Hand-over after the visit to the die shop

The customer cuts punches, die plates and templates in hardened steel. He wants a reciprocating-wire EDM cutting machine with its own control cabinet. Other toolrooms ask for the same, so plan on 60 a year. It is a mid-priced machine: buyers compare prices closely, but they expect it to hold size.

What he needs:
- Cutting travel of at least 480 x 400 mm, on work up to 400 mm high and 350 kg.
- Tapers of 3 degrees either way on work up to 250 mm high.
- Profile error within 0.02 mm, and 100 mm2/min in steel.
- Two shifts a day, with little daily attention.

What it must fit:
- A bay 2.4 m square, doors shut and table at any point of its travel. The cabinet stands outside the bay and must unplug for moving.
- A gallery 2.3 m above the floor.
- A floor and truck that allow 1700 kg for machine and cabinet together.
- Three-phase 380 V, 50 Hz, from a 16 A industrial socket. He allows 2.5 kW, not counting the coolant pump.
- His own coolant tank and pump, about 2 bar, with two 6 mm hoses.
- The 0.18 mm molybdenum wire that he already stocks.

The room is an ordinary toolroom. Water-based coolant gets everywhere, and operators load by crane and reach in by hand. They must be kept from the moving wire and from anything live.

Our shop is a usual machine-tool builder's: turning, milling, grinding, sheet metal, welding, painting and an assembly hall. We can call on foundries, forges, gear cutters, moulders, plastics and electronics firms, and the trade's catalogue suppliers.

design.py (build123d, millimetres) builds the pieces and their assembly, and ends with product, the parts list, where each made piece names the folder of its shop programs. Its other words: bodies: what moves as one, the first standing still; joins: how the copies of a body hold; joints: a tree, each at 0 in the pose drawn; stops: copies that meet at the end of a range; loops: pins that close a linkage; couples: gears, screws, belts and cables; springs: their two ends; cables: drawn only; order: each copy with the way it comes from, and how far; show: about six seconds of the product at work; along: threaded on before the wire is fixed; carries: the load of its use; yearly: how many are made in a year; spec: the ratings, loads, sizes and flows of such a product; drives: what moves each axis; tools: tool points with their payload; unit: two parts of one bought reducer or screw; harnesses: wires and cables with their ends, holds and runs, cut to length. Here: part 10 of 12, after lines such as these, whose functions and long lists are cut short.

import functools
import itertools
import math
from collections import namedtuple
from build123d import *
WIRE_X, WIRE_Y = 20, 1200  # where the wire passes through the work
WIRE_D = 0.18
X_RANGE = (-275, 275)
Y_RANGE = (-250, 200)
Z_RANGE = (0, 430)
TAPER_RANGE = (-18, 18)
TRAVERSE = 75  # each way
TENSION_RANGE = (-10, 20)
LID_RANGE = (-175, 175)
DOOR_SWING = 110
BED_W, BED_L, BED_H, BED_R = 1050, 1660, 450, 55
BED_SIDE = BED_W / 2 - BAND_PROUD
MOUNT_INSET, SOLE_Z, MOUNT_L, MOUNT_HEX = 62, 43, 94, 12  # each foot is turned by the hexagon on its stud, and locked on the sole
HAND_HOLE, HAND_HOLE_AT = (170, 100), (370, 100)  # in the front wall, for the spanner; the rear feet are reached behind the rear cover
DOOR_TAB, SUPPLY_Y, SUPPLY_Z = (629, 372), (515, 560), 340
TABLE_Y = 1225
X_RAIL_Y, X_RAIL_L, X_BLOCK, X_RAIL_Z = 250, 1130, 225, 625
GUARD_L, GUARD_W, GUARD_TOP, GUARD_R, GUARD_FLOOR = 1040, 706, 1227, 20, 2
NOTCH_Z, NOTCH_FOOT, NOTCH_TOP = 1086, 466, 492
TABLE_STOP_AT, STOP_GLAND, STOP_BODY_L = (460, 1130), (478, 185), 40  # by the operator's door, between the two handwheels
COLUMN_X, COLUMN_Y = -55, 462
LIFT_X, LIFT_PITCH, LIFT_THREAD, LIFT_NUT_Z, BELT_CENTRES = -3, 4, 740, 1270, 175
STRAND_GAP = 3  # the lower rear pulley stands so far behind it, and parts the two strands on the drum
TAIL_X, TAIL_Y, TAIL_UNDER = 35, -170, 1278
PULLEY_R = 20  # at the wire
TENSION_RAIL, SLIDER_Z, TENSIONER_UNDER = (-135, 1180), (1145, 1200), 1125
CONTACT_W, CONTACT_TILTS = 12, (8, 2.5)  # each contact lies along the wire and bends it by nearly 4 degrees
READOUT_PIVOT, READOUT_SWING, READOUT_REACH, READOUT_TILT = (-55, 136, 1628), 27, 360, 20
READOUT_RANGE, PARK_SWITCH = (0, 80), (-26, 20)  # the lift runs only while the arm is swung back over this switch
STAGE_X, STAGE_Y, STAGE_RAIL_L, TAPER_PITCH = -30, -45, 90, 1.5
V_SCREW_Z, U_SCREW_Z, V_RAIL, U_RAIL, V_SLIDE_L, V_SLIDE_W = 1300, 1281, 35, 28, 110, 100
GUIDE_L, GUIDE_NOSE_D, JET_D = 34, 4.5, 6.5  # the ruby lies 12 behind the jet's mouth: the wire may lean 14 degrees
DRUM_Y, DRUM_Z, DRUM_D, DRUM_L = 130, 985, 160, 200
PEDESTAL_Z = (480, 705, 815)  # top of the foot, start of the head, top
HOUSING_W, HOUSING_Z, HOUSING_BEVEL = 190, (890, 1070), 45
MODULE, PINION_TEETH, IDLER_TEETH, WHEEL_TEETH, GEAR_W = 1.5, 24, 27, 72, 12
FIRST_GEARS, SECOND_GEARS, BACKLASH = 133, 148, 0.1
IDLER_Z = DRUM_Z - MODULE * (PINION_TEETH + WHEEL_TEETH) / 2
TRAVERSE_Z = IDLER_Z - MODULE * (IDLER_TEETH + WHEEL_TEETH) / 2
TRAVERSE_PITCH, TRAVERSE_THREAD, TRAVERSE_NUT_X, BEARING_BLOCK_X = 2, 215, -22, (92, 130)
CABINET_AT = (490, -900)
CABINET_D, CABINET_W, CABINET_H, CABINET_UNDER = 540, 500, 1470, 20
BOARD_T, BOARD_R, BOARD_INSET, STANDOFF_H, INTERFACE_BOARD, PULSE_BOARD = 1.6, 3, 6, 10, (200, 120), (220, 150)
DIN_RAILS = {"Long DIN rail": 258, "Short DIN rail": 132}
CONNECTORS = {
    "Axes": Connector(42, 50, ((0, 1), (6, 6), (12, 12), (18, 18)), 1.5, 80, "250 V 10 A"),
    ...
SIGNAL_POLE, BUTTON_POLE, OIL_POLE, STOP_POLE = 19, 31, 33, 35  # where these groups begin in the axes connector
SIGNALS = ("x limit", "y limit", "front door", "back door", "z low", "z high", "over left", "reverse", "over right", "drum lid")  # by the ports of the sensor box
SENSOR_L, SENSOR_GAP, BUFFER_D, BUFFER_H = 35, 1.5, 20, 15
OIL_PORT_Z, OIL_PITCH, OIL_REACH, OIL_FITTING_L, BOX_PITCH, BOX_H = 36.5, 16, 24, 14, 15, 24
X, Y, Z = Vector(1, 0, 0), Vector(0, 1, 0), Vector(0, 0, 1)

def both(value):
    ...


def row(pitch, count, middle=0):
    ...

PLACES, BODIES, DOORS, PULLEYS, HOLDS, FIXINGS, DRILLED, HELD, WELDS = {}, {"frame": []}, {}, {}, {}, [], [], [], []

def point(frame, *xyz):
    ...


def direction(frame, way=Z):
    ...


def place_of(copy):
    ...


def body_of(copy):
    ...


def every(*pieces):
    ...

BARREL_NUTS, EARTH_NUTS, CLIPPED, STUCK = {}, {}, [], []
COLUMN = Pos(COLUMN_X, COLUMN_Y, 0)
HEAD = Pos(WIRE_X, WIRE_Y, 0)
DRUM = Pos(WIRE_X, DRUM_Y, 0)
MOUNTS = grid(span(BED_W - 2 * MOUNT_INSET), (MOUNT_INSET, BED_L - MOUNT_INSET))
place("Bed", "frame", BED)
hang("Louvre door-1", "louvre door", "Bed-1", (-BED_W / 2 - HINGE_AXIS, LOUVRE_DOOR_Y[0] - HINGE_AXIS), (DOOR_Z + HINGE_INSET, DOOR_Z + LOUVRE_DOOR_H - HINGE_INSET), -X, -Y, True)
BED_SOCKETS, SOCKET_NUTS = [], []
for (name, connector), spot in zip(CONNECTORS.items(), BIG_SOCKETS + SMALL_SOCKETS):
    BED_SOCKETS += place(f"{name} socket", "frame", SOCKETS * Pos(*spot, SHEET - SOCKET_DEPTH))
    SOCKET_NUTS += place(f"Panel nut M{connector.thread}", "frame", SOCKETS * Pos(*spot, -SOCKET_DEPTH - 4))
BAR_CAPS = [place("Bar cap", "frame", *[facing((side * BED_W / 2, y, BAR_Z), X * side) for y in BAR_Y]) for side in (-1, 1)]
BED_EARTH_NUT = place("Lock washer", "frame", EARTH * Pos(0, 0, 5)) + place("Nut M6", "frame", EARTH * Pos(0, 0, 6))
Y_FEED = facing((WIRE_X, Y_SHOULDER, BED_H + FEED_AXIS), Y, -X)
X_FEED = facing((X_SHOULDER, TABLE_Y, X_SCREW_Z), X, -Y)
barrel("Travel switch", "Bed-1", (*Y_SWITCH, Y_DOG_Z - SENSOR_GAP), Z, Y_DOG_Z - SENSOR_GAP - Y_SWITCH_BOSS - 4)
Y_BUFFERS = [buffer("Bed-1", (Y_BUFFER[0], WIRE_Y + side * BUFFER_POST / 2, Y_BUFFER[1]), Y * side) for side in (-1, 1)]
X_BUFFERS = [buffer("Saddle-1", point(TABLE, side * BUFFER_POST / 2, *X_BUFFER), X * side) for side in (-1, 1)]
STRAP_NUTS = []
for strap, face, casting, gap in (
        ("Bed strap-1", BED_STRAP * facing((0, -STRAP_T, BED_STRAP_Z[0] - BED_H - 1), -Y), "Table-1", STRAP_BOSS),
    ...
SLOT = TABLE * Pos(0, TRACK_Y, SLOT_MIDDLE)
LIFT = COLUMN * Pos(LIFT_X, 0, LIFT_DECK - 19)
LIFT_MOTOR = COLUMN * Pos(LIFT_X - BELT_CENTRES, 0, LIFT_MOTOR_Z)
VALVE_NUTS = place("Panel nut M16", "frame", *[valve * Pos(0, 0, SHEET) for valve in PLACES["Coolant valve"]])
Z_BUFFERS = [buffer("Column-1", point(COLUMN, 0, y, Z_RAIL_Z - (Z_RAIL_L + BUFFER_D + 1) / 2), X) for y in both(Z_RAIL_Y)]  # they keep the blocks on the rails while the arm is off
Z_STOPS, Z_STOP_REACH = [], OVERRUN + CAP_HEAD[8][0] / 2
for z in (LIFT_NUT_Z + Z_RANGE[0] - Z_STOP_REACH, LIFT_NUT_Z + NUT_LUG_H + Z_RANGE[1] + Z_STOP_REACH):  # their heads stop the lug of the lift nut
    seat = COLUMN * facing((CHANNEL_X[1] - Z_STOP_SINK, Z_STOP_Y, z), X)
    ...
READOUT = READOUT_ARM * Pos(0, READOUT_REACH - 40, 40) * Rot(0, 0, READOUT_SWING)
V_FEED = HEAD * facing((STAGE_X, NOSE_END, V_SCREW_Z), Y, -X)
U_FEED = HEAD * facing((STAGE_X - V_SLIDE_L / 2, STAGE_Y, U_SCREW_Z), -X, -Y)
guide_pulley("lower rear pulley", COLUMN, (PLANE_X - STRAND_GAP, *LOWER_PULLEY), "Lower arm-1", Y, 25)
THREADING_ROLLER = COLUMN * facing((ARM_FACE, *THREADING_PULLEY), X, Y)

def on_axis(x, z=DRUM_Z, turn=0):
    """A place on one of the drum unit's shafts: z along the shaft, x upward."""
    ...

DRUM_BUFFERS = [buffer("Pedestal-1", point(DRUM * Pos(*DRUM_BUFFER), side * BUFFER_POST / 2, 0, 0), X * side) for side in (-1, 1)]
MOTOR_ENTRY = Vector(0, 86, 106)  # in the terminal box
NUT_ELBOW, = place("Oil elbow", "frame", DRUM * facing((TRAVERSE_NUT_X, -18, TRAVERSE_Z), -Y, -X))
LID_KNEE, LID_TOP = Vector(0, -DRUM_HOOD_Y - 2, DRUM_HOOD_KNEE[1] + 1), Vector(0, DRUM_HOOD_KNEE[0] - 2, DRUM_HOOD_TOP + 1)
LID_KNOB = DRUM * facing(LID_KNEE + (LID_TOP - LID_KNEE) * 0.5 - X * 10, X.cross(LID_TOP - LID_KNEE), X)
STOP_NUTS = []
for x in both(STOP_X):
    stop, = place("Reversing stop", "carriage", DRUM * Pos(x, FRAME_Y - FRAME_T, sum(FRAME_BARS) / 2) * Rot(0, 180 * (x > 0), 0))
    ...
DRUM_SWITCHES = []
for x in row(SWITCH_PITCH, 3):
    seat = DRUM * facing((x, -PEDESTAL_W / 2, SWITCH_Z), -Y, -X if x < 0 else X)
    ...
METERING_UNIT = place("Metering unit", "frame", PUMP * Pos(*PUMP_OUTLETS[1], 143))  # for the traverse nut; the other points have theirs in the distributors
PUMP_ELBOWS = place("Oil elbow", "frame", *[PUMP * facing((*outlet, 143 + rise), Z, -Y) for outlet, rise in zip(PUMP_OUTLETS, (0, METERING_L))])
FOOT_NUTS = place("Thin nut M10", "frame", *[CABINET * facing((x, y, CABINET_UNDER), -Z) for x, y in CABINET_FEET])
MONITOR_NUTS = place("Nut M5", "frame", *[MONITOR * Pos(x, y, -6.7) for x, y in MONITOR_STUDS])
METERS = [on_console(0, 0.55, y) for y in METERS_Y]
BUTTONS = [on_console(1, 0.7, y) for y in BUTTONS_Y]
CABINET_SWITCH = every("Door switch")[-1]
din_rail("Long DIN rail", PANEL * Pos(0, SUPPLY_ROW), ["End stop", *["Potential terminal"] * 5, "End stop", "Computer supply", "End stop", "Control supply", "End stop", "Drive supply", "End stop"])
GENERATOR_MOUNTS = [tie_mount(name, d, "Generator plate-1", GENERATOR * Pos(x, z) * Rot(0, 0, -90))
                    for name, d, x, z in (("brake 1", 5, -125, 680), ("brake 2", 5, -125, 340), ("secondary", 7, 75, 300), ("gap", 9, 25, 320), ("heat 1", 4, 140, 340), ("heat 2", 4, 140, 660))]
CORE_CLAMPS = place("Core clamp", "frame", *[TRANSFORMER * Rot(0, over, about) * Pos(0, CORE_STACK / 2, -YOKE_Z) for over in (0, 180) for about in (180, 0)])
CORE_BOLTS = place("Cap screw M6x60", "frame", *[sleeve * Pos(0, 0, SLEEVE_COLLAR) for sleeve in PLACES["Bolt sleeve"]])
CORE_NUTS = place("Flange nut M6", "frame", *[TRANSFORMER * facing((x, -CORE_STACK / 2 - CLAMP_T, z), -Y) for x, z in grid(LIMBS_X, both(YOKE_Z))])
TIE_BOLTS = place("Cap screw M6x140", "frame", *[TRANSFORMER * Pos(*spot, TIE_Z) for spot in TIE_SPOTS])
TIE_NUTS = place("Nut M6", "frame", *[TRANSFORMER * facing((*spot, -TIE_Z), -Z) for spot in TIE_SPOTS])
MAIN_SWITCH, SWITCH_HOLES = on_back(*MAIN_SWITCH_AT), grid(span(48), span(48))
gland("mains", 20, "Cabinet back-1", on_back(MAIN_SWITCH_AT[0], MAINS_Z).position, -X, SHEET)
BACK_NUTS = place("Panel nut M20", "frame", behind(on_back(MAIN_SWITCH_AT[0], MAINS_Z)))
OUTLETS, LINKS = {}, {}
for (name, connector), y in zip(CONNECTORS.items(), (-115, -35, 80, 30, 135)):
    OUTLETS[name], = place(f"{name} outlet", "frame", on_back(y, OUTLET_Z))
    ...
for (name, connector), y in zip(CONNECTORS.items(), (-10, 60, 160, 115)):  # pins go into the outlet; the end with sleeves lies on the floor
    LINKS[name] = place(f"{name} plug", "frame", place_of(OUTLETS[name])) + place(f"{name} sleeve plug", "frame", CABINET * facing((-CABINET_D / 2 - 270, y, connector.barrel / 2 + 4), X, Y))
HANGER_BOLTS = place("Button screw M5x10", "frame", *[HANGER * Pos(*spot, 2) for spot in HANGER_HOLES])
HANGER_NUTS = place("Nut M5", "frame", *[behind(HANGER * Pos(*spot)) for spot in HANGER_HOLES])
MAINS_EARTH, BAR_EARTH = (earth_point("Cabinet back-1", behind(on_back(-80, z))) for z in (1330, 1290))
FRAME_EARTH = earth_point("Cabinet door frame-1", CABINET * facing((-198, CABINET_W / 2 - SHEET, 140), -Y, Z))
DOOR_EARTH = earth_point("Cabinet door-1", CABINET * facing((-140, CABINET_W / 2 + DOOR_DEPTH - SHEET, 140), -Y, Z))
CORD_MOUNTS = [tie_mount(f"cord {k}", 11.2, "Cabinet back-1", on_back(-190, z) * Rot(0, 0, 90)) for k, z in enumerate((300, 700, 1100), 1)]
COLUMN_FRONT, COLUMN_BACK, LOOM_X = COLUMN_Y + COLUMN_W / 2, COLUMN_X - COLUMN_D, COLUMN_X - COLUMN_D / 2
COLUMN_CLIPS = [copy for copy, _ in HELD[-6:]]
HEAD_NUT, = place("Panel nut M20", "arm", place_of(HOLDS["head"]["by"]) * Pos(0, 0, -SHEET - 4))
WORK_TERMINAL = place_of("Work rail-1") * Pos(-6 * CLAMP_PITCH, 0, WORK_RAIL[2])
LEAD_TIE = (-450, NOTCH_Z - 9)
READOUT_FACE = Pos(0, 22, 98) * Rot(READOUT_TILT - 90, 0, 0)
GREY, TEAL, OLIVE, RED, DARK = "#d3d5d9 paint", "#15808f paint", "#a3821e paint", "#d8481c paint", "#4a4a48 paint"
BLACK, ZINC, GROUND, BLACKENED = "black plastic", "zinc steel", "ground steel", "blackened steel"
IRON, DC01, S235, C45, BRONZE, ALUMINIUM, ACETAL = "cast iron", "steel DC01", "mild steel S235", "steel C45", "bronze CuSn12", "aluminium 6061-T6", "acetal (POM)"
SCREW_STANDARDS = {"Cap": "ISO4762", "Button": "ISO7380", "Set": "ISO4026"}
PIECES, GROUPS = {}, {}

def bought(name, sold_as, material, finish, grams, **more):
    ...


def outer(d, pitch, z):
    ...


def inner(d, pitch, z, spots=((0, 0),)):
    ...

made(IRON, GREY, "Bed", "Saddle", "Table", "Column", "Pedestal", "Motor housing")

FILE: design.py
for name, (d, barrel, rings, _, _, rating) in CONNECTORS.items():
    count, panel, coupling = sum(ring[1] for ring in rings), outer(d, 1.5, (-14, 0)), f"M{barrel} x 1.5"
    nut, shell = inner(barrel, 1.5, (8, 20)), outer(barrel, 1.5, (20, 3)) if name in LINKS else []
    for part, kind, contacts, grams, threads in (
            ("outlet", f"panel socket M{d} with coupling thread {coupling}", "sleeves", (40, 160), panel + shell),
            ("socket", f"panel socket M{d} with coupling thread {coupling}", "pins", (35, 140), panel),
            ("plug", f"cable plug with coupling nut {coupling}", "pins", (70, 230), nut),
            ("sleeve plug", f"cable plug with coupling nut {coupling}", "sleeves", (70, 230), nut)):
        if f"{name} {part}" in PLACES:
            bought(f"{name} {part}", f"keyed circular {kind}, {count} {contacts}, {rating}", "zinc", "nickel", grams[d > 22], threads=threads)
bought("Weld boss", "weld boss M6, 14 x 20", S235, GREY, 21, threads=inner(6, 1, (0, -15)))
bought("Earth weld stud", "earthing weld stud M6 x 10 with collar", S235, "copper", 5, threads=outer(6, 1, (12, 2)))
bought("Lock washer", "serrated lock washer DIN 6798 A 6.4", "spring steel", ZINC, 0.4)
bought("Tab washer", "tab washer MB3, DIN 5406", "steel DC01", "steel", 3)
bought("Standoff", "hexagon standoff M3 x 10, male and female", "brass C360", "nickel", 2, threads=outer(3, 0.5, (-6, 0)) + inner(3, 0.5, (STANDOFF_H, STANDOFF_H - 6)))
for piece, standard in {
        "Nut M5": "ISO4032 M5", "Nut M6": "ISO4032 M6", "Nut M16": "ISO4032 M16", "Thin nut M10": "ISO4035 M10", "Washer M10": "ISO7089 M10", "Wave washer": "DIN137 M10",
        "Stop pin": "ISO2338 5x16", "Column dowel": "ISO2338 10x40", "Pedestal dowel": "ISO2338 10x40", "Housing dowel": "ISO2338 8x20", "Arm dowel": "ISO2338 8x80", "Spring guide": "ISO2338 5x55"}.items():
    PIECES[piece] = {"bought": standard}
PIECES.update({piece: {"bought": f"{SCREW_STANDARDS[piece.split()[0]]} {piece.split()[-1]}"} for piece in PLACES if " screw M" in piece})


def joined(how, pieces, to):
    """Joins each copy of the pieces to the one copy of another piece, or to its copies in turn."""
    copies, others = every(*pieces.split(", ")), every(*to.split(", "))
    return [[copy, others[k % len(others)], how] for k, copy in enumerate(copies)]


JOINS = [
    *[[*pair, "weld"] for pair in WELDS],
    *joined("weld", "Socket well", "Socket frame"),
    *joined("weld", "End cover cheek", "End cover"),
    *joined("weld", "Guard rear, Guard front", "Guard floor"),
    *joined("weld", "Guard rear, Guard gutter", "Guard front"),
    *joined("weld", "Guard gutter", "Guard rear"),
    *joined("weld", "Jamb plate", "Guard rear"),
    *[[copy, "Curtain track-1", "weld"] for copy in every("Guard rear", "Curtain post")],
    *joined("weld", "Column hood side", "Column hood"),
    *joined("weld", "Hood motor end, Hood gear end, Wire shield", "Drum hood"),
    *joined("weld", "Tray apron, Lid track, Lid guide", "Tray"),
    *joined("weld", "Lid flag", "Drum lid"),
    *joined("weld", "Gutter spout", "Drum gutter"),
    *joined("weld", "Cabinet side, Cabinet door frame, Cabinet back, Lower panel", "Cabinet base"),
    *joined("weld", "Cabinet side, Cabinet door frame, Cabinet back, Screen panel", "Cabinet roof"),
    *joined("weld", "Console cheek, Mouse pocket", "Console"),
    *joined("weld", "Mouse cheek", "Mouse pocket"),
    *joined("weld", "Console cheek, Stop pocket", "Lower panel"),
    *joined("weld", "Console cheek", "Screen panel"),
    *joined("weld", "Weld nut", "Cabinet base"),
    *joined("weld", "Switch plate", "Cabinet door frame"),
    *joined("press", "Drum end", "Drum shell"),
    *joined("linked", "Wire winding", "Drum shell"),
    *joined("press", "Drum end, Drum bearing inner", "Drum shaft"),
    *[[ring, pulley.cartridge, "press"] for pulley in PULLEYS.values() for _, ring in pulley.bearings],
    *joined("press", "Cartridge cap, Cartridge bush", "Cartridge"),
    *joined("press", "Idler pinion", "Gear wheel"),
    *joined("press", "Taper nut", "V slide, U slide"),
    *joined("press", "Contact post", "Upper head, Lower arm"),
    *joined("press", "Contact holder", "Contact post"),
    *joined("press", "Stop pin", "Readout bracket"),
    *joined("press", "Spring guide", "Tension slider"),
    *joined("press", "Housing dowel, Housing diamond pin", "Carriage"),
    *joined("press", "Column dowel, Pedestal dowel, Bed diamond pin, Bar cap", "Bed"),
    *joined("press", "Arm dowel", "Column"),
    *joined("press", "Sealing cap", "Table"),
    *joined("press", "Grease plug", "Hood gear end"),
    *joined("press", "Arm plug", "Lower arm"),
    *joined("press", "Post cap", "Cabinet post"),
    *joined("clamp", "Coupling", "Y ball screw, X ball screw, Drum shaft"),
    *joined("clamp", "Coupling", "Feed motor shaft, Drum motor shaft"),
    *joined("press", "Edge trim", "Guard gutter"),
    *joined("press", "Free support bearing", "Y ball screw, X ball screw"),
    *joined("snap", "Panel meter", "Console"),
    *[[*pair, "snap"] for pair in CLIPPED],
    *joined("snap", "Upright duct cover, Cross duct cover", "Upright duct, Cross duct"),
    *joined("snap", "Filter fan, Inlet filter", "Cabinet back, Cabinet door"),
    *joined("snap", "Grommet", "Console, Mouse pocket"),
    *joined("solder", "Power transistor", "Pulse board"),
    *joined("glue", "Primary winding, Secondary winding", "Bobbin"),
    *joined("glue", "Bobbin", "Transformer core"),  # by the varnish in which the whole is dipped
    *[[*pair, "glue"] for pair in STUCK],
    *joined("glue", "Door gasket", "Cabinet door"),
    *joined("glue", "Meter dial", "Panel meter"),
    *joined("glue", "Monitor glass", "Monitor"),
    *joined("glue", "Name plate", "Arm cover"),
    *joined("glue", "Drain funnel, Deck bush", "Bed"),
    *joined("glue", "Guard floor", "Table"),  # bedded in polyurethane sealant
    *joined("glue", "Mouse pad", "Mouse pocket"),
    *joined("rests", "Mouse", "Mouse pad"),
]


def joint(name, kind, on, moves, at, axis, limits=None, **more):
    return {"name": name, "type": kind, "on": on, "moves": moves, "at": tuple(at), "axis": tuple(axis), **({"range": limits} if limits else {}), **more}


def rotor(body, on, frame, axis):
    return joint(body, "hinge", on, body, point(frame, 0, 0, 0), axis)


DRUM_FEED = TRAVERSE_PITCH * PINION_TEETH * IDLER_TEETH / WHEEL_TEETH ** 2  # the wire's pitch on the drum
DRUM_SWING = 360 * TRAVERSE / DRUM_FEED
JOINTS = [
    joint("y axis", "slide", "frame", "saddle", (0, TABLE_Y, BED_H), Y, Y_RANGE),
    joint("x axis", "slide", "saddle", "table", (0, TABLE_Y, X_RAIL_Z), X, X_RANGE),
    joint("z axis", "slide", "frame", "arm", point(COLUMN, 0, 0, LIFT_NUT_Z), Z, Z_RANGE, after={"readout arm": READOUT_RANGE[1]}),
    joint("v axis", "slide", "arm", "v slide", point(HEAD, STAGE_X, STAGE_Y, V_SCREW_Z), Y, TAPER_RANGE),
    joint("u axis", "slide", "v slide", "u slide", point(HEAD, STAGE_X, STAGE_Y, U_SCREW_Z), X, TAPER_RANGE),
    joint("traverse", "slide", "frame", "carriage", point(DRUM, 0, 0, PEDESTAL_Z[2]), X, both(TRAVERSE)),
    joint("drum", "hinge", "carriage", "drum", point(DRUM, 0, 0, DRUM_Z), X, both(DRUM_SWING)),
    rotor("idler gears", "carriage", on_axis(SECOND_GEARS, IDLER_Z), X),
    rotor("traverse screw", "carriage", on_axis(sum(BEARING_BLOCK_X) / 2, TRAVERSE_Z), X),
    rotor("y screw", "frame", Y_FEED, Y),
    rotor("x screw", "table", X_FEED, X),
    rotor("lift screw", "frame", LIFT, Z),
    rotor("lift motor", "frame", LIFT_MOTOR, Z),
    rotor("v screw", "arm", V_FEED, Y),
    rotor("u screw", "v slide", U_FEED, X),
    *[rotor(name, body_of(pulley.holder), place_of(pulley.wheel), X) for name, pulley in PULLEYS.items()],
    rotor("threading roller", "arm", THREADING_ROLLER, X),
    joint("tensioner", "slide", "arm", "tensioner", point(COLUMN, TAIL_X, *TENSION_RAIL), Z, TENSION_RANGE, holds_by="load"),
    joint("collar", "slide", "table", "collar", SLOT.position, X, X_RANGE),
    joint("readout arm", "hinge", "frame", "readout arm", point(COLUMN, *READOUT_PIVOT), Z, READOUT_RANGE, holds_by=["Wave washer-1", "Readout arm-1"]),
    joint("drum lid", "slide", "carriage", "drum lid", point(DRUM, 0, LID_KNEE.Y, HOUSING_Z[0]), X, LID_RANGE, lifts_off=True),
    joint("main switch", "hinge", "frame", "main switch", MAIN_SWITCH.position, -X, (0, 90), holds_by=every("Main switch knob", "Main switch")),
    *[joint(name, "hinge", body_of(door.wall), name, door.at, door.outward.cross(door.outboard), (0, DOOR_SWING), **({"after": dict.fromkeys(door.latches, 90)} if door.latches else {}))
      for name, door in DOORS.items()],
    *[joint(name, "hinge", body, name, point(place_of(one.cam), 0, 0, 0), door.outward, (0, 90), holds_by=one.barrel)
      for body, door in DOORS.items() for name, one in door.latches.items()],
]


def wire_run():
    """The wire from the drum's underside over the six pulleys and both contacts, and back: its points, each with its body and heading."""
    def passing(copy, body, r, x=None):
        at = point(place_of(copy), 0, 0, 0)
        return Wheel(body, x or at[0], at[1:], r)

    wheels = [passing(pulley.wheel, body_of(pulley.holder), PULLEY_R * WRAP[name]) for name, pulley in PULLEYS.items()]
    for k, copy, side, x in zip((3, 1), every("Power contact"), (1, -1), (WIRE_X, WIRE_X - 0.6 * STRAND_GAP)):
        wheels.insert(k, passing(copy, body_of(copy), side * (CONTACT_W + WIRE_D) / 2, x))
    leaving, landing = (Wheel("frame", wheel.x, (DRUM_Y, DRUM_Z), (DRUM_D + WIRE_D) / 2) for wheel in (wheels[0], wheels[-1]))
    wheels = [leaving, *wheels, landing]
    headings = [math.atan2(b.at[1] - a.at[1], b.at[0] - a.at[0]) + math.asin((a.r - b.r) / math.dist(a.at, b.at)) for a, b in zip(wheels, wheels[1:])]
    run = []
    for (body, x, (y, z), r), on, off in zip(wheels, headings[:1] + headings, headings + headings[-1:]):
        wrap = math.copysign((off - on if r > 0 else on - off) % math.tau, r)
        steps = math.ceil(abs(wrap)) if abs(wrap * r) > WIRE_D else 0
        for heading in [on + wrap * k / max(steps, 1) for k in range(steps + 1)]:
            run.append([body, (x, round(y + r * math.sin(heading), 2), round(z - r * math.cos(heading), 2)), (0, round(math.cos(heading), 4), round(math.sin(heading), 4))])
    return run


Wheel = namedtuple("Wheel", "body x at r")
WRAP = {name: -1 if name in ("lower rear pulley", "tension pulley") else 1 for name in PULLEYS}


def put(what, way=None, travel=60, **more):
    """A step of assembly: pieces (all their copies), single copies or @groups, and the side they come from."""
    names = what.split(", ") if isinstance(what, str) else what
    step = {"put": [copy for name in names for copy in (every(name) if name in PLACES else [name])], **more}
    return step if way is None else {**step, "from": tuple(way), "travel": travel}


def with_screws(steps):
    """The steps, each followed by the screws whose pieces are then in place; and all the copies that they put."""
    there, order = set(), []
    for step in steps:
        order.append(step)
        for name in step.get("put", ()):
            there |= GROUPS.get(name, {name})
        for fixing in FIXINGS:
            if there >= {*fixing.through, fixing.into, fixing.after} and fixing.copies[0] not in there:
                way, travel = direction(fixing.heads[0]), fixing.length + fixing.sink + 2
                order.append(put(fixing.copies, way, travel) if fixing.detour is None else put(fixing.copies, path=[tuple(move) for move in (Vector(way) * travel, *fixing.detour)]))
                there |= set(fixing.copies)
    return order, there


def unit(name, way, travel, *steps, **more):
    """A group that is built aside, and the step that puts it."""
    order, GROUPS[f"@{name}"] = with_screws(steps)
    return [{"group": name, "steps": order}, put(f"@{name}", way, travel, **more)]


def fit_guideway(axis, end, travel):
    """The rails are screwed down, then the blocks run on from one end."""
    rail, blocks = PLACES[f"{axis} rail"][0], every(f"{axis} block")
    on_each = len(blocks) // len(PLACES[f"{axis} rail"])
    return [put(f"{axis} rail", direction(rail), 30), *[put(blocks[k::on_each], direction(rail, X * end), travel) for k in range(on_each)[::end]]]


def fit_feed_drive(axis, k, along, up):
    return [
        *unit(f"{axis} screw", up, 120,
              put(f"{axis} ball screw, {axis} ball nut"),
              put(f"Nut housing-{k}", -along, 450),
              *screw_in([f"Oil fitting-{k}"]),
              put(f"Fixed support-{k}, Fixed support rings-{k}", along, 90),
              put(f"Lock nut M20-{k}", along, 40),
              put(f"Free support-{k}, Free support bearing-{k}", -along, 30),
              put(f"Coupling-{k}", along, 30)),
        put(f"Motor bracket-{k}", along, 90),
        put(f"Feed motor-{k}, Feed motor shaft-{k}", along, 50),
        put(f"Handwheel-{k}", along, 40)]


def fit_door(name):
    door = DOORS[name]
    latch_steps = [step for one in door.latches.values() for step in (put(one.barrel, door.outward, 30), put(one.nut, -door.outward, 20))]
    steps = unit(name, door.outward, 60, put(door.leaf), *[put(hinge, door.outward, 30) for hinge in door.hinges], *latch_steps)
    return steps + [put(one.cam, path=[tuple(door.outward * -120), tuple(door.outboard * 100)]) for one in door.latches.values()]


def fit_pulley(name):
    pulley = PULLEYS[name]
    return unit(name, X, 40, put(pulley.cartridge), put(pulley.bush, -X, 25), put(pulley.bearings[0], X, 10), put(pulley.spacer, -X, 25), put(pulley.bearings[1], -X, 15),
                put(pulley.wheel, X, 35), put(pulley.nut, -X, 10), put(pulley.cap, -X, 10))


def fit_holds(wall):
    """The glands and clips on a piece."""
    return [put(copy, direction(place_of(copy)), 50) for copy, on in HELD if on == wall and copy not in COLUMN_CLIPS]


def screw_in(what, travel=20):
    """Fittings, buffers and nuts, each along its own axis."""
    return [put(copy, direction(place_of(copy)), travel) for copy in what]


def fit_barrel(copy, side):
    """A sensor or magnet and its lock nut, from before (1) or behind (-1)."""
    way = direction(place_of(copy), Z * side)
    return [put(copy, way, 45), put(BARREL_NUTS[copy], way, 45)]


def fit_taper_motor(k, way):
    return unit(f"taper motor {k}", way, 90, put(f"Taper motor-{k}, Taper motor screw-{k}"), put(f"Taper motor plate-{k}", -way, 80), put(f"Hand knob-{k}", way, 20))


def welded_to(wall, way):
    """The bosses, studs and pads on a panel, that stand out that way."""
    return put([copy for copy, on in WELDS if on == wall], way, 30)


def through_door(*moves):
    """The way out of the cabinet: to the door's opening, and through it."""
    return [*moves, (0, CABINET_W + 100, 0)]


def from_inside(copies, travel=30):
    """Small pieces that are brought in through the door, and go on along their own axes."""
    lifts = [(copy, Vector(direction(place_of(copy))) * travel) for copy in copies]
    return [put(copy, path=through_door(tuple(lift), tuple(Vector(*CABINET_AT, min(max(place_of(copy).position.Z, 400), 1300)) + Y * 60 - place_of(copy).position - lift))) for copy, lift in lifts]


def fit_din_rails():
    return [put(", ".join(DIN_RAILS), Y, 20), *[put(device, Y, 20) for device, _ in CLIPPED]]


ORDER, _ = with_screws([
    put("Bed"),
    put("Levelling foot", -Z, MOUNT_L),
    *[put(nut, path=[(0, 0, 60), (math.copysign(HAND_HOLE_AT[0], x) * (y > MOUNT_INSET) - x, 0, 0), (0, math.copysign(120, y - BED_L / 2), 0)]) for nut, (x, y) in zip(every("Nut M16"), MOUNTS)],
    put("Drain funnel", Z),
    put(BAR_CAPS[0], -X), put(BAR_CAPS[1], X),
    put("Sensor box", -Z), put("Earth stud", -Z), *screw_in(BED_EARTH_NUT), put("Column dowel, Pedestal dowel, Bed diamond pin, Deck bush", Z),
    *fit_barrel("Travel switch-1", 1), *screw_in(Y_BUFFERS),
    put("Rear cover", -Y),
    put("Door tab", -X),
    *fit_holds("Bed-1"),
    *unit("socket box", -X, 70, put("Socket frame"), put("Socket well", X), put(BED_SOCKETS, -X, 70), put(SOCKET_NUTS, X, 20)),
    *fit_door("louvre door"),
    *fit_door("plain door"),

    *fit_guideway("Y", 1, 700), *screw_in(every("Oil elbow")[:4]),
    *fit_feed_drive("Y", 1, Y, Z),
    put("Y drive cover", Z, 100),
    put("Scale reader-1", Z),
    *unit("saddle", Z, 150, put("Saddle"), put("Scale hanger-1", Y), put("Scale hanger-2", -Y), put("Scale-1", -Z), *fit_holds("Saddle-1"),
          put("Saddle oil distributor", -Z), put("Drain pipe-1", -Z), *fit_barrel("Travel switch-2", 1), *screw_in(X_BUFFERS)),
    put("Way cover-1", -Y, 400),
    put("Way cover-2", Y, 400),
    *fit_guideway("X", 1, 900), *screw_in(every("Oil elbow")[4:8]),
    put("Scale reader-2", Z),
    *unit("table", Z, 200, put("Table"), *fit_feed_drive("X", 2, X, -Z), put("Scale-2", -Z), *fit_holds("Table-1"),
          put("Table oil distributor", -Z), put("Drain pipe-2", -Z), put("Switch dog", -Z)),
    put("Sealing cap", Z, 20),
    put("Skirt-1", -Y),
    put("Skirt-2", Y),
    *unit("end cover", Z, 200, put("End cover"), put("End cover cheek", -Z, 150)),
    *unit("guard", Z, 300,
          put("Guard floor"), put("Guard rear", -Y, 400), put("Guard front", Y, 400), put("Guard gutter", -Z), put("Jamb plate-1", -X), put("Jamb plate-2", X),
          put("Curtain track-1", Z, 20), put("Curtain post", Z, 20), *fit_door("front guard door"), *fit_door("back guard door"),
          put("Table stop legend", Y), put("Table emergency stop", Y), put("Table stop nut", -Y),
          put("Edge trim", Z, 20), put("Arm collar", Z, 20), put("Back curtain, Front curtain", Z, 180), put("Curtain track-2", Z, 20),
          *[step for copy in every("Magnetic catch", "Door switch")[:4] for step in fit_barrel(copy, -1)]),
    put("Insulating plate", Z),
    put("Work bridge", Z),
    put("Insulating sleeve", Z, 25),
    put("Washer M10", Z, 20),
    put("Work rail", Z),

    *unit("column", Z, 100,
          put("Column"),
          *fit_holds("Column-1"), *[put(copy, path=[(-14, 0, 0), (0, COLUMN_Y + 1 - place_of(copy).position.Y, 0), (-90, 0, 0)]) for copy in COLUMN_CLIPS],
          *fit_barrel("Travel switch-3", -1), *fit_barrel("Travel switch-4", -1),
          *fit_guideway("Z", -1, 200), *screw_in(every("Grease nipple") + Z_BUFFERS + Z_STOPS)),
    *unit("lower arm", -Y, 400, put("Lower arm"), put("Contact post-2", X, 30), put("Contact holder-2", X, 30), put("Power contact-2", X, 20), put("Arm plug", -X, 15), *fit_pulley("lower rear pulley")),
    put("Arm dowel", X, 90),
    put("Shutter stay", -Y),
    *unit("lower head", Y, 40, put("Lower head"), put("Wire guide-2", -Z, GUIDE_L + 5), put("Nozzle-2", Z, 15), put("Hose elbow-2", -X, 15), *fit_pulley("lower head pulley")),

    put("Pedestal", Z),
    *fit_holds("Pedestal-1"),
    put(DRUM_SWITCHES, -Y), put("Switch cover", -Y), *unit("drum gutter", Y, 30, put("Drum gutter"), put("Gutter spout", -Z)),
    put("Oil pump, Oil tank, Oil filler cap", -X), *screw_in(METERING_UNIT + PUMP_ELBOWS + DRUM_BUFFERS),
    put("Button box", X), put("Button box lid, Drum button", X),
    *fit_guideway("Drum", 1, 350), *screw_in(every("Long grease nipple")),
    *unit("traverse nut", Z, 60, put("Traverse nut"), *screw_in([NUT_ELBOW])),
    *unit("carriage", Z, 60,
          put("Carriage"), *fit_holds("Carriage-1"), put("Housing dowel, Housing diamond pin", Z, 20), put("Bearing block", -Z),
          put("Traverse bearing inner-1, Traverse bearing outer-1", X, 45), put("Gear spacer-2, Bearing spacer", X, 40), put("Traverse bearing inner-2, Traverse bearing outer-2", X, 20),
          put("Gear shield", X, 30)),
    *unit("reversing frame", -Y, 60, put("Reversing frame"), put("Reversing stop", -Y), put(STOP_NUTS, Y, 20)),
    put("Traverse screw", -X, 420),
    put("Gear spacer-1", X), put("Parallel key-2", Z, 10), put("Gear wheel-2", X), put("Tab washer-2", X), put("Lock nut M17-2", X), put("Gear pan", X, 100),
    *fit_barrel("Door switch-3", 1),
    *unit("tray", Z, 80, put("Tray"), put("Tray apron", -Z), put("Lid track, Lid guide", Z)),
    *unit("drum", Z, 60,
          put("Drum shell"), put("Drum end-1", X, 30), put("Drum shaft", -X, 270), put("Drum end-2", -X, 80),
          *unit("motor housing", -X, 60, put("Motor housing"), put("Bearing cover-1", X, 20)),
          put("Drum bearing inner-1, Drum bearing outer-1", -X, 100), put("Coupling-3", -X, 70),
          *unit("gear housing", X, 60, put("Gear housing"), put("Drum bearing inner-2, Drum bearing outer-2", -X, 20), put("Bearing cover-2", -X, 20)),
          put("Pinion spacer", X), put("Parallel key-1", Z, 10), put("Drum pinion", X), put("Tab washer-1", X), put("Lock nut M17-1", X),
          *unit("idler gears", X, 60, put("Idler pinion"), put("Gear wheel-1", -X, 20)),
          put("Shoulder screw-3", X)),
    put("Wire winding", in_place="wound"),
    put("Drum motor, Drum motor flange, Drum motor shaft", -X), *fit_holds("Drum motor-1"),
    *unit("drum hood", Z, 250, put("Drum hood"), put("Hood motor end", -X), put("Hood gear end", X), put("Wire shield", Z)),
    put("Wire shutter", -X, 400), put("Grease plug", X, 15),
    *unit("drum lid", Z, 25, put("Drum lid"), put("Lid flag", Y), put("Lid knob", direction(LID_KNOB))),

    *unit("upper arm", X, 150,
          put("Upper arm"),
          put("Lift nut", -Z),
          *fit_holds("Upper arm-1"),
          *fit_pulley("upper rear pulley"),
          put("Threading post", Z), put("Threading roller", X), put("Shoulder screw-2", X),
          *unit("tensioner", -Y, 100,
                put("Tensioner body"), *fit_guideway("Tension", -1, 80),
                *unit("tension slider", X, 40, put("Tension slider"), put("Spring guide", Z), put("Tension spring", Z)),
                *fit_pulley("tension pulley"), *fit_pulley("idler pulley")),
          *fit_guideway("V", -1, 69),
          *unit("v slide", -Z, 30, put("V slide"), put("Taper nut-1", Y, 20)),
          *fit_guideway("U", 1, 80),
          *unit("u slide", -Z, 30, put("U slide"), put("Taper nut-2", -X, 20), put("Backlash nut", Z, 20), put("Backlash spring", Z, 20)),
          *fit_taper_motor(1, Y),
          *fit_taper_motor(2, -X),
          *unit("upper head", -Z, 30, put("Upper head"), put("Wire guide-1", Z, GUIDE_L + 5), put("Nozzle-1", -Z, 15), put("Hose elbow-1", -X, 15),
                put("Contact post-1", X, 30), put("Contact holder-1", X, 30), put("Power contact-1", X, 20), *fit_holds("Upper head-1")),
          *fit_pulley("upper head pulley")),
    *unit("head cover", Z, 100, put("Head cover"), *fit_holds("Head cover-1"), put(HEAD_NUT, Y, 20)),
    *unit("column cover", -X, 50, put("Column cover"), put("Coolant valve", X, 30), put(VALVE_NUTS, -X, 30)),
    put("Hood floor", -X),
    put("Work lamp, Lamp glass", Z, 30),
    put("Lift bracket", Z),
    *unit("lift screw", Z, 780, put("Lift screw"), put("Lift support, Lift support rings", Z, 80), put("Lock nut M15", Z, 40)),
    put("Lift motor, Lift motor shaft", -Z),
    put("Belt pulley", Z, 40),
    put("Lift belt", in_place="wound"),
    put("Upper bellows, Lower bellows", X, 150),
    *unit("column hood", Z, 400, put("Column hood"), put("Column hood side-1", -Y), put("Column hood side-2", Y)),
    put("Readout bracket", Y), put("Stop pin", Z, 20), *fit_barrel("Park switch-1", -1),
    *unit("readout arm", Z, 15, put("Readout arm"), *fit_holds("Readout arm-1"), put("Readout stand, Readout", Z)),
    put("Wave washer", Z, 20), put("Shoulder screw-1", Z),
    *unit("arm cover", None, 0, put("Arm cover"), put("Name plate", X), path=[(150, 0, 0), (0, 0, 150), (650, 0, 0)]),

    *unit("bed strap", -Y, 60, put("Bed strap"), *screw_in(STRAP_NUTS[:2])),
    *unit("table strap", -X, 60, put("Table strap"), *screw_in(STRAP_NUTS[2:])),

    *unit("cabinet", -Y, 100,
          put("Cabinet base"), put("Weld nut", Z),
          *unit("cabinet side", Z, 60, put("Cabinet side"), welded_to("Cabinet side-1", Y), put("Cabinet post-3", -X), put("Cabinet post-4", X)),
          *unit("door side", Z, 60, put("Cabinet door frame"), welded_to("Cabinet door frame-1", -Y), put("Switch plate", -Y), put("Cabinet post-1", X), put("Cabinet post-2", -X)),
          *unit("cabinet back", -X, 60, put("Cabinet back"), welded_to("Cabinet back-1", X)),
          *unit("lower panel", X, 90, put("Lower panel"), put("Stop pocket", -X)),
          *unit("screen panel", X, 60, put("Screen panel"), welded_to("Screen panel-1", -X)),
          *unit("console", X, 150, put("Console"), put("Console cheek-1", -Y), put("Console cheek-2", Y), put("Mouse pocket", -X), put("Mouse cheek", -X, 130)),
          put("Cabinet roof", Z), put("Post cap", Z),
          *[step for foot, nut in zip(every("Cabinet foot"), FOOT_NUTS) for step in unit(foot.lower(), -Z, 40, put(foot), put(nut, Z, 40))]),
    put("Stop legend", X), put("Emergency stop", X, 90), put("Panel nut M22-5", -X),
    *[put(f"Panel meter-{k}, Meter dial-{k}", direction(METERS[0])) for k in (1, 2)],
    put("Start button, Stop button", direction(BUTTONS[0])), put("Panel nut M22-3, Panel nut M22-4", direction(BUTTONS[0], -Z)),
    *screw_in(every("Grommet"), 130), put("Keyboard", direction(place_of("Keyboard-1")), 20),
    put("Mouse pad", path=[(0, 0, 12), (150, 0, 0)]),
    put("Mouse", path=[(0, 0, 12), (150, 0, 0)]),
    *unit("monitor", None, 0, put("Monitor, Monitor glass"), put("Computer", -X), path=through_door((-130, 0, 0), (0, 0, -60))),
    *from_inside(MONITOR_NUTS, -90),
    put(list(OUTLETS.values()), -X), *fit_holds("Cabinet back-1"), *from_inside(BACK_NUTS),
    put("Lead hanger", -X), put(HANGER_BOLTS, -X, 80), *from_inside(HANGER_NUTS),
    put(CORD_MOUNTS, -X), *from_inside([copy for copy in every("Tie mount") if copy not in CORD_MOUNTS + GENERATOR_MOUNTS]),
    *unit("generator", None, 0,
          put("Generator plate"), put("Rectifier, Brake resistor, Limiting resistor", X), put("Resistor guard", X, 80), put(every("Standoff")[6:], X, 20), put(GENERATOR_MOUNTS, X),
          *unit("pulse board", X, 30, put("Pulse board"), put("Heat sink", X), put("Thermal pad", X), put("Power transistor", X)),
          path=through_door((110, 0, 0))),
    *unit("mounting plate", Y, CABINET_W + 100,
          put("Mounting plate"), put("Upright duct", Y), put("Cross duct", Y, 70), *fit_din_rails(),
          put("Inverter, Feed driver, Taper driver, Earth bar, Lift capacitor", Y, 140), put(every("Standoff")[:6], Y, 20), put("Interface board", Y)),
    *unit("transformer", None, 0,
          put("Transformer core"),
          *[step for k in (1, 2, 3) for step in unit(f"coil {k}", Z, 130, put(f"Bobbin-{k}"), put(f"Primary winding-{k}, Secondary winding-{k}", in_place="wound"))],
          put("Transformer yoke", Z), put(CORE_CLAMPS[::2], -Y), put(CORE_CLAMPS[1::2], Y), put("Bolt sleeve", Y), put(CORE_BOLTS, Y, 70), put(CORE_NUTS, -Y),
          put(TIE_BOLTS, Z, 190), put(TIE_NUTS, -Z, 15), put("Terminal strip", Z),
          path=through_door((0, 0, 100))),
    put("Control transformer", path=through_door((0, 150, 0), (-60, 0, 100))),
    put("Main switch", path=through_door((120, 0, 0))), put("Main switch plate", -X), put("Main switch knob", -X), put("Filter fan", -X, 120), put("Mains plug", -X),
    *fit_barrel(CABINET_SWITCH, 1), *from_inside([copy for stud in (FRAME_EARTH, MAINS_EARTH, BAR_EARTH) for copy in EARTH_NUTS[stud]]),
    put("Cross duct cover", path=through_door((0, 30, 0), (0, 0, 18))), put("Upright duct cover", path=through_door()),
    *unit("cabinet door", None, 0,
          put("Cabinet door"), *[put(hinge, Y, 30) for hinge in DOORS["cabinet door"].hinges], put(DOOR_EARTH, -Y), *screw_in(EARTH_NUTS[DOOR_EARTH]), put("Door gasket", -Y), put("Inlet filter", Y),
          *[step for one in DOORS["cabinet door"].latches.values() for step in (put(one.barrel, Y, 30), put(one.nut, -Y, 30), put(one.cam, -Y, 30))], path=[(-20, 0, 0), (0, 60, 0)]),
    put([plug for pair in LINKS.values() for plug in pair], -X),
])


def end(on, by, at, out, **more):
    """A cable's end, given in the coordinates of the copy that it is on."""
    return {"on": on, "by": by, "at": point(place_of(on), *at), "out": direction(place_of(on), out), **more}


def socket_end(socket, tier=0):
    """One row of a socket's solder cups."""
    return end(socket, "solder", (0, tier, -14), -Z, row=tuple(Y), pitch=2, fitted_in_place=True)


def sensor_ends(name, sensor, length=SENSOR_L, **more):
    """The plugs of a sensor's cable, at the sensor and in its port of the sensor box."""
    port = SIGNALS.index(name)
    return {name: end(sensor, "M8 3", (0, 0, -length), -Z, fitted_in_place=True, **more),
            f"{name} plug": end("Sensor box-1", "M8 3", (row(BOX_PITCH, 10)[port], 0, BOX_H), Z, fitted_in_place=True, keyed=f"port {port + 1}")}


def oil_port(distributor, pairs, k, side):
    return end(distributor, "fitting", (row(OIL_PITCH, pairs)[k], side * OIL_REACH, 8), Y * side)


def oil_point(fitting):
    return end(fitting, "fitting", *(((OIL_FITTING_L, 0, 7), X) if "elbow" in fitting else ((0, 0, OIL_FITTING_L), Z)))


def contact_end(contact):
    return end(contact, "ring M5", (0, 0, 14), -X, row=tuple(X))


def readout_end(x, plug, keyed):
    return end("Readout-1", plug, point(READOUT_FACE, x, 30, -36), direction(READOUT_FACE, -Z), row=direction(READOUT * READOUT_FACE, Y), fitted_in_place=True, keyed=keyed)


def harness(name, ends, runs, cables, breakouts=None, **more):
    stations = [station for run in runs for station in (run["via"] if isinstance(run, dict) else run) if isinstance(station, str)]
    return {"name": name, "ends": ends, "holds": {**{key: HOLDS[key] for key in stations if key in HOLDS}, **(breakouts or {})}, "runs": runs, "cables": cables, **more}


def conduit(bore, *via):
    return {"via": via, "cover": f"conduit {bore}"}


def tied(*via):
    return {"via": via, "cover": "ties"}


def stepper_cable(axis, section, d, amps):
    first = 4 * "xyuv".index(axis)
    cores = [[f"{axis.upper()} {phase}", str(first + pin), str(pin), colour, amps] for pin, (phase, colour) in enumerate((("A+", "black"), ("A-", "brown"), ("B+", "red"), ("B-", "blue")), 1)]
    return {"kind": f"4x{section} flexible cable", "d": d, "from": "socket", "to": axis, "cores": cores}


def sensor_cable(name):
    cores = [["+24V", "1", "1", "brown", 0.03], ["0V", "2", "2", "blue", 0.03], [name.upper(), "3", "3", "black", 0.01]]
    return {"kind": "3x0.14 flexible cable", "d": 3.5, "from": f"{name} plug", "to": name, "cores": cores}


def supply_cable(source, pin, load, amps):
    return {"kind": "2x0.34 flexible cable", "d": 4.6, "from": source, "to": load, "cores": [["+24V", str(pin), "1", "brown", amps], ["0V", str(pin + 1), "2", "blue", amps]]}


def hose(size, d, colour, inlet="inlet", outlet="outlet"):
    return [{"kind": f"{colour} PU hose {size}", "d": d, "from": inlet, "to": outlet}]


def oil_line(name, port, fitting, *via):
    return harness(f"Oil line {name}", {"inlet": port, "outlet": oil_point(fitting)}, [["inlet", *via, "outlet"]], hose("4x2.5", 4, "white"), after="@table" if name.startswith("X") else "Way cover-2")


def motor_cable(motor, first, section, d, amps):
    cores = [[f"{motor} {net}", str(first + pin), str(pin), colour, amps * (net != "PE")] for pin, (net, colour) in enumerate((("U", "brown"), ("V", "black"), ("W", "grey"), ("PE", "green-yellow")), 1)]
    return {"kind": f"4x{section} flexible cable", "d": d, "from": "socket", "to": motor, "cores": cores}


def supply_hose(k, tip, strands, riser, lengths):
    """A hose for the coolant pump, which stands apart: its free end hangs in a hank on the bed's wall."""
    wall = -BED_SIDE - 3.5
    holds = {key: {"by": "tape", "on": "Bed-1", "at": (wall, y, 150), "along": tuple(Z)} for key, y in zip(("down", "up"), strands)}
    return harness(f"Coolant supply {k}",
                   {"inlet": {"by": "open", "at": (wall - 18, *tip), "out": tuple((Vector(18, strands[0], 150) - Vector(0, *tip)).normalized())}, "outlet": end(f"Coolant valve-{k}", "fitting", (0, 22, -20), Y)},
                   [["inlet", lengths[0], "down", lengths[1], (wall - 4, sum(strands) / 2 - 15, 58), "up", 235, (wall - 20, SUPPLY_Y[k - 1], 310), f"supply {k}",
                     1250, (-250, riser, 300), (LOOM_X - 10, riser, 400), (-118, riser, 900), "outlet"]],
                   hose("6x4", 6, "blue"), holds, after="@head cover")


SADDLE_PORT, TABLE_PORT = functools.partial(oil_port, "Saddle oil distributor-1", 4), functools.partial(oil_port, "Table oil distributor-1", 3)
SIGNAL_COLOURS = ("brown", "blue", "white", "grey", "pink", "red", "black", "violet", "orange", "yellow", "green", "white-brown")
HARNESSES = [
    harness("Main loom",

            {"socket": socket_end("Axes socket-1"), "pulses": socket_end("Pulses socket-1", 6), "supply": socket_end("Supply socket-1"),
             "x": end("Feed motor-2", "solder", (43, 0, 90), X), "y": end("Feed motor-1", "solder", (0, -43, 90), -Y),
             "u": end("Taper motor-2", "JST PH 4", (-21, -8, 26), -X, row=tuple(X), fitted_in_place=True),
             "v": end("Taper motor-1", "JST PH 4", (21, 0, 20), X, row=tuple(Z), fitted_in_place=True),
             **sensor_ends("x limit", "Travel switch-2"), **sensor_ends("y limit", "Travel switch-1"),
             **sensor_ends("front door", "Door switch-1"), **sensor_ends("back door", "Door switch-2"),
             "x reader": end("Scale reader-2", "lead", (-15, -15, -54), -Y), "y reader": end("Scale reader-1", "lead", (-15, -15, -54), -Y),
             "x display": readout_end(-68, "D-sub 9", "label X"), "y display": readout_end(-46, "D-sub 9", "label Y"), "readout": readout_end(-26, "barrel", "shape"),
             "lamp": end("Work lamp-1", "screw", (0, 21.2, 9), Y), "upper contact": contact_end("Power contact-1"),
             "park": end("Park switch-1", "M8 3", (0, 0, -SENSOR_L), -Z, fitted_in_place=True),
             "table stop": end("Table emergency stop-1", "M12 4", (0, 0, -STOP_BODY_L), -Z, fitted_in_place=True),
             "earth": end("Earth stud-1", "ring M6", (0, 0, 4), X, row=tuple(-Z)),
             "pump": oil_point(PUMP_ELBOWS[0]), "saddle feed": SADDLE_PORT(1, -1), "saddle link": SADDLE_PORT(2, -1), "table feed": TABLE_PORT(0, 1)},
            [["x", 420, (600, 1135, 715), "table 1"],
             tied("table 1", 610, "table 2", 290, (-420, 1185, 748), (-500, 1205, 771), "table end"),
             ["front door", 415, (428, 945, 1140), (478, 1030, 900), "door gland 1", 285, (460, 1060, 748), (380, 1140, 742), "table 1"],
             ["table stop", 365, (470, 1440, 1090), (478, 1410, 900), "stop gland", 465, (470, 1395, 765), (415, 1325, 769), (405, 1298, 769), (405, 1152, 769), (395, 1118, 762), (360, 1122, 746), (335, 1150, 746), "table 1"],
             ["back door", 415, (-428, 945, 1140), (-478, 1030, 900), "door gland 2", 400, (-450, 1050, 748), (-270, 1090, 745), (-240, 1125, 745), "table 2"],
             ["table feed", 325, (-60, 1235, 745), (-220, 1165, 745), "table 2"],
             conduit(16, "table end", 1120, (-650, 1225, 620), (-700, 1260, 450), (-700, 1290, 300), (-635, 1320, 180), (-570, 1320, 290), "saddle in"),
             tied("saddle in", 350, (-548, 1268, 549), (-510, 1265, 560), (-360, 1263, 572), "saddle 2", 170, (-195, 1225, 585), "saddle 1",
                  355, (-360, 1192, 572), (-510, 1219, 560), (-548, 1222, 549), "saddle out"),
             ["x limit", 205, (-160, 1260, 548), (-180, 1195, 565), "saddle 1"],
             ["x reader", 130, (-60, 1295, 623), "x scale", 220, (-110, 1195, 622), (-180, 1185, 607), "saddle 1"],
             ["saddle feed", 155, (-185, 1200, 550), "saddle 1"],
             ["saddle link", 155, (-185, 1250, 550), "saddle 2"],
             conduit(16, "saddle out", 930, (-565, 1280, 300), (-570, 1250, 140), (-570, 1130, 115), (-555, 1115, 250), "rim"),
             tied("rim", 115, (-508, 1122, 468), "deck", 330, (-465, 1080, 320), "bed 2", 635, (-350, 600, 270), "bed 3", 305, (-310, 235, 240), (-390, 280, 185), "socket"),
             ["y", 235, (WIRE_X, 1750, 320), "bed front", 255, "bed 1", 760, (-80, 1180, 275), (-360, 1000, 285), "bed 2"],
             ["y limit", 530, (-90, 1110, 340), (-360, 1020, 295), "bed 2"],
             *[["bed 2", 85 + k * BOX_PITCH, f"{name} plug"] for k, name in enumerate(SIGNALS[:4])],
             ["pump", 115, (-230, 195, 685), "pedestal oil", 565, (-100, 180, 600), (WIRE_X - 12, DRUM_Y + 12, 420), (-10, 190, 320), "bed oil", 760, (-250, 600, 265), "bed 2"],
             ["rim", 185, (-520, 1105, 462), (-460, 1070, 440), "deck 0"],
             ["y reader", 230, (-440, 1150, 440), "deck 0"],
             tied("deck 0", 300, (-478, 900, 426), (-465, 810, 426), "deck 1", 120, "deck 2", 116, "deck 3", 415, (-160, 580, 450), (-139, 570, 600), "column 1", 375, "column 2", 325, "column 3",
                  355, (-158, 585, 1570), (-165, 620, 1640), (-120, 665, 1655), "readout arm"),
             ["column 3", 135, "park"],
             ["readout arm", 155, "x display"], ["readout arm", 160, "y display"], ["readout arm", 180, "readout"],
             ["supply", 290, (-330, 230, 270), "bed supply", 660, (-150, 430, 320), (LOOM_X - 10, COLUMN_Y + 32, 400), (-100, 485, 680), "column supply",
              520, (-175, 535, 775), (-165, 459, 922), (-165, 545, 1070), "column 2"],
             ["supply", 250, (-400, 240, 280), (-370, 205, 370), "earth"],
             ["u", 135, (-98, 1230, 1292), "nose 1"],
             ["v", 135, (-90, 1240, 1314), "nose 1", 44, "nose 2", 85, "head"],
             ["lamp", 155, (-35, 950, 1346), (-62, 975, 1320), "beam", 145, (-71, 1060, 1280), (-88, 1086, 1278), "head"],
             ["upper contact", 80, (22, 1108, 1215), "contact", 270, (-45, 1095, 1200), (-62, 1010, 1205), (-64, 975, 1260), "beam"],
             conduit(12, "head", 750, (-104, 950, 1215), (-102, 790, 1280), (-100, 700, 1460), "column top"),
             tied("column top", 205, (-106, 515, 1560), "column loom 1", 400, (-100, 530, 1200), "column loom 2", 1030, (-104, 520, 900), (LOOM_X, COLUMN_Y + 50, 400), (-200, 450, 300), "bed 3"),
             ["bed 3", 245, (-320, 255, 270), (-400, 298, 243), "pulses"]],
            [stepper_cable("x", 0.75, 6.2, 4.2), stepper_cable("y", 0.75, 6.2, 4.2), stepper_cable("u", 0.14, 3.6, 1.3), stepper_cable("v", 0.14, 3.6, 1.3),
             *map(sensor_cable, SIGNALS[:4]),
             {"kind": "2x0.14 flexible cable", "d": 3.5, "from": "socket", "to": "table stop", "cores": [["E-STOP", str(STOP_POLE), "1", "brown", 0.1], ["TABLE STOP", str(STOP_POLE + 1), "2", "white", 0.1]]},
             *[{"kind": "grey flexible encoder cable", "d": 6, "from": f"{axis} reader", "to": f"{axis} display", "amps": 0.1} for axis in "xy"],
             supply_cable("socket", 17, "lamp", 0.85), supply_cable("supply", 1, "readout", 0.65), {**sensor_cable("park"), "from": "supply"},
             *hose("4x2.5", 4, "white", "pump", "saddle feed"), *hose("4x2.5", 4, "white", "saddle link", "table feed")],
            wires=[["WIRE-", "pulses.2", "upper contact.1", "2.5 mm2 black flex", 3], ["PE", "supply.4", "earth.1", "2.5 mm2 green-yellow"]], after="Shoulder screw-1"),
    harness("Lift switches",
            {**sensor_ends("z low", "Travel switch-3", exit=tuple(-Z)), **sensor_ends("z high", "Travel switch-4", exit=tuple(-Z))},
            [["z high", 345, (-138, 462, 1725), "column switches 1", 400, (-104, 478, 1270), (-104, 470, 1140), "column switches 2"],
             ["z low", 270, (-138, 462, 1245), (-106, 460, 1200), "column switches 2"],
             tied("column switches 2", 1160, (-98, 455, 900), (LOOM_X + 12, COLUMN_Y - 15, 400), (-170, 500, 290), (-300, 600, 280), "branch"),
             ["branch", 110, "z low plug"], ["branch", 95, "z high plug"]],
            [sensor_cable("z low"), sensor_cable("z high")],
            {"branch": {"at": (-395, 700, 300), "along": tuple(Y)}}, after="@head cover"),
    harness("Signals",
            {"socket": socket_end("Axes socket-1", 13), "box": end("Sensor box-1", "lead", (83, 0, 16), X)},
            [["box", 465, (-400, 640, 330), (-385, 600, 280), "bed signals", 245, (-365, 235, 265), (-375, 275, 200), "socket"]],
            [{"kind": "12x0.25 cable", "d": 7.4, "from": "socket", "to": "box",
              "cores": [[net.upper(), str(SIGNAL_POLE + k), str(1 + k), SIGNAL_COLOURS[k], 0.3 if k < 2 else 0.01] for k, net in enumerate(("+24V", "0V", *SIGNALS))]}]),
    harness("Drum and lift motors",
            {"socket": socket_end("Motors socket-1", -6), "drum": end("Drum motor-1", "screw", MOTOR_ENTRY - Z * 36, Z, pitch=3), "lift": end("Lift motor-1", "lead", (-10, -25, -200), -Z)},
            [["drum", 95, "drum motor"],
             conduit(16, "drum motor", 660, (-370, 310, 815), (-412, 305, 720), (-349, 290, 620), (-229, 255, 565), "pedestal"),
             ["pedestal", 775, (-40, 215, 545), (WIRE_X, DRUM_Y, 420), (-100, 180, 230), "branch"],
             ["lift", 125, "column lift", 380, (-106, 400, 1700), "column lift 1", 400, (-100, 395, 1200), "column lift 2", 900, (-104, 400, 900), (LOOM_X + 8, COLUMN_Y - 38, 400), (-140, 380, 315), "bed lift",
              250, (-220, 230, 230), "branch"],
             tied("branch", 145, "socket")],
            [motor_cable("drum", 0, 1, 7, 1.1), motor_cable("lift", 4, 0.75, 6.2, 0.6)],
            {"branch": {"at": (-330, 220, 181), "along": tuple(-X)}}),
    harness("Drum switches",
            {**{key: plug for name, switch in zip(SIGNALS[6:], DRUM_SWITCHES) for key, plug in sensor_ends(name, switch, 0, keyed=f"label {name}").items()},
             **sensor_ends("drum lid", "Door switch-3", exit=tuple(-X)),
             "socket": socket_end("Axes socket-1", -13), "button": end("Drum button-1", "screw", (0, 0, 30), -Z), "pump": end("Oil pump-1", "screw", (12, -18, 205), -Y)},
            [["drum lid", 215, (-90, 25, 838), (-140, 25, 838), "ledge", 205, (-265, 55, 848), "cable post", 90, "trough", 310, (-120, 95, 700), "pedestal room"],
             *[[name, length, "pedestal room"] for name, length in zip(SIGNALS[6:], (190, 165, 180))],
             ["button", 235, (215, 135, 595), (190, 135, 595), "pedestal room"],
             ["pump", 250, (-225, 165, 745), (-245, 215, 660), "pump lead", 245, "pedestal room"],
             tied("pedestal room", 425, (WIRE_X + 8, DRUM_Y - 12, 420), (-20, 170, 320), "bed drum", 460, "branch"),
             ["bed drum", 460, (-200, 350, 260), (-340, 300, 170), "socket"],
             *[["branch", length, f"{name} plug"] for name, length in zip(SIGNALS[6:], (145, 130, 120, 115))]],
            [*map(sensor_cable, SIGNALS[6:]),
             {"kind": "2x0.25 flexible cable", "d": 4, "from": "socket", "to": "button", "cores": [["+24V", str(BUTTON_POLE), "1", "brown", 0.01], ["DRUM START", str(BUTTON_POLE + 1), "2", "blue", 0.01]]},
             {"kind": "2x0.25 flexible cable", "d": 4, "from": "socket", "to": "pump", "cores": [["PUMP", str(OIL_POLE), "1", "brown", 0.45], ["0V", str(OIL_POLE + 1), "2", "blue", 0.45]]}],
            {"pedestal room": {"at": (WIRE_X + 8, DRUM_Y - 12, 540), "along": tuple(-Z)}, "branch": {"at": (-345, 660, 290), "along": tuple((Y - X).normalized())}},
            after=BARREL_NUTS["Door switch-3"]),
    harness("Pulse leads",
            {"socket": socket_end("Pulses socket-1", -4), "lower contact": contact_end("Power contact-2"),
             "work": {"on": "Work rail-1", "by": "ring M8", "at": point(WORK_TERMINAL, 0, 0, 0), "out": tuple(-X), "row": tuple(Z)}},
            [["work", 180, (-470, 930, 1112), "guard", 1155, (-400, 760, 760), (-290, 660, 520), (-220, 564, 470), (-205, 460, 600), "column lead",
              700, (LOOM_X, COLUMN_Y - 30, 600), (LOOM_X - 8, COLUMN_Y - 35, 380), (-280, 380, 305), "bed pulses", 215, (-355, 255, 265), (-410, 295, 232), "socket"],
             ["lower contact", 1203, (15, 650, 899), (-10, 645, 899), (-27, 600, 902), (-35, 505, 902), (-90, 490, 902), (-105, 480, 850), (LOOM_X + 10, COLUMN_Y + 28, 400), (-250, 400, 305), "bed pulses"]],
            [{"kind": "1x6 flexible cable", "d": 6.2, "from": "socket", "to": "work", "cores": [["WORK+", "1", "1", "red", 6]]}],
            {"guard": {"tie": "Guard rear-1", "at": (LEAD_TIE[0], TABLE_Y - GUARD_W / 2, NOTCH_Z + 3.2), "along": tuple((X - Y).normalized())}},
            wires=[["WIRE-", "socket.3", "lower contact.1", "2.5 mm2 black flex", 3]]),
    oil_line("Y block 1", SADDLE_PORT(0, -1), "Oil elbow-1", 235),
    oil_line("Y block 2", SADDLE_PORT(3, -1), "Oil elbow-2", 235),
    oil_line("Y block 3", SADDLE_PORT(1, 1), "Oil elbow-3", 189, "saddle oil 2", 262),
    oil_line("Y block 4", SADDLE_PORT(2, 1), "Oil elbow-4", 189, "saddle oil 3", 265),
    oil_line("Y nut", SADDLE_PORT(3, 1), "Oil fitting-1", 105),
    oil_line("X nut", SADDLE_PORT(0, 1), "Oil fitting-2", 191.5, "saddle oil 1", 175, (142, 1167, 570), (142, 1167, 612), (135, 1160, 640)),
    oil_line("X block 1", TABLE_PORT(1, 1), "Oil elbow-5", 220, (-60, 1152, 738), "table oil 1", 170),
    oil_line("X block 2", TABLE_PORT(2, 1), "Oil elbow-6", 230, (80, 1152, 738), "table oil 2", 160),
    oil_line("X block 3", TABLE_PORT(0, -1), "Oil elbow-7", 115, "table oil 3", 155),
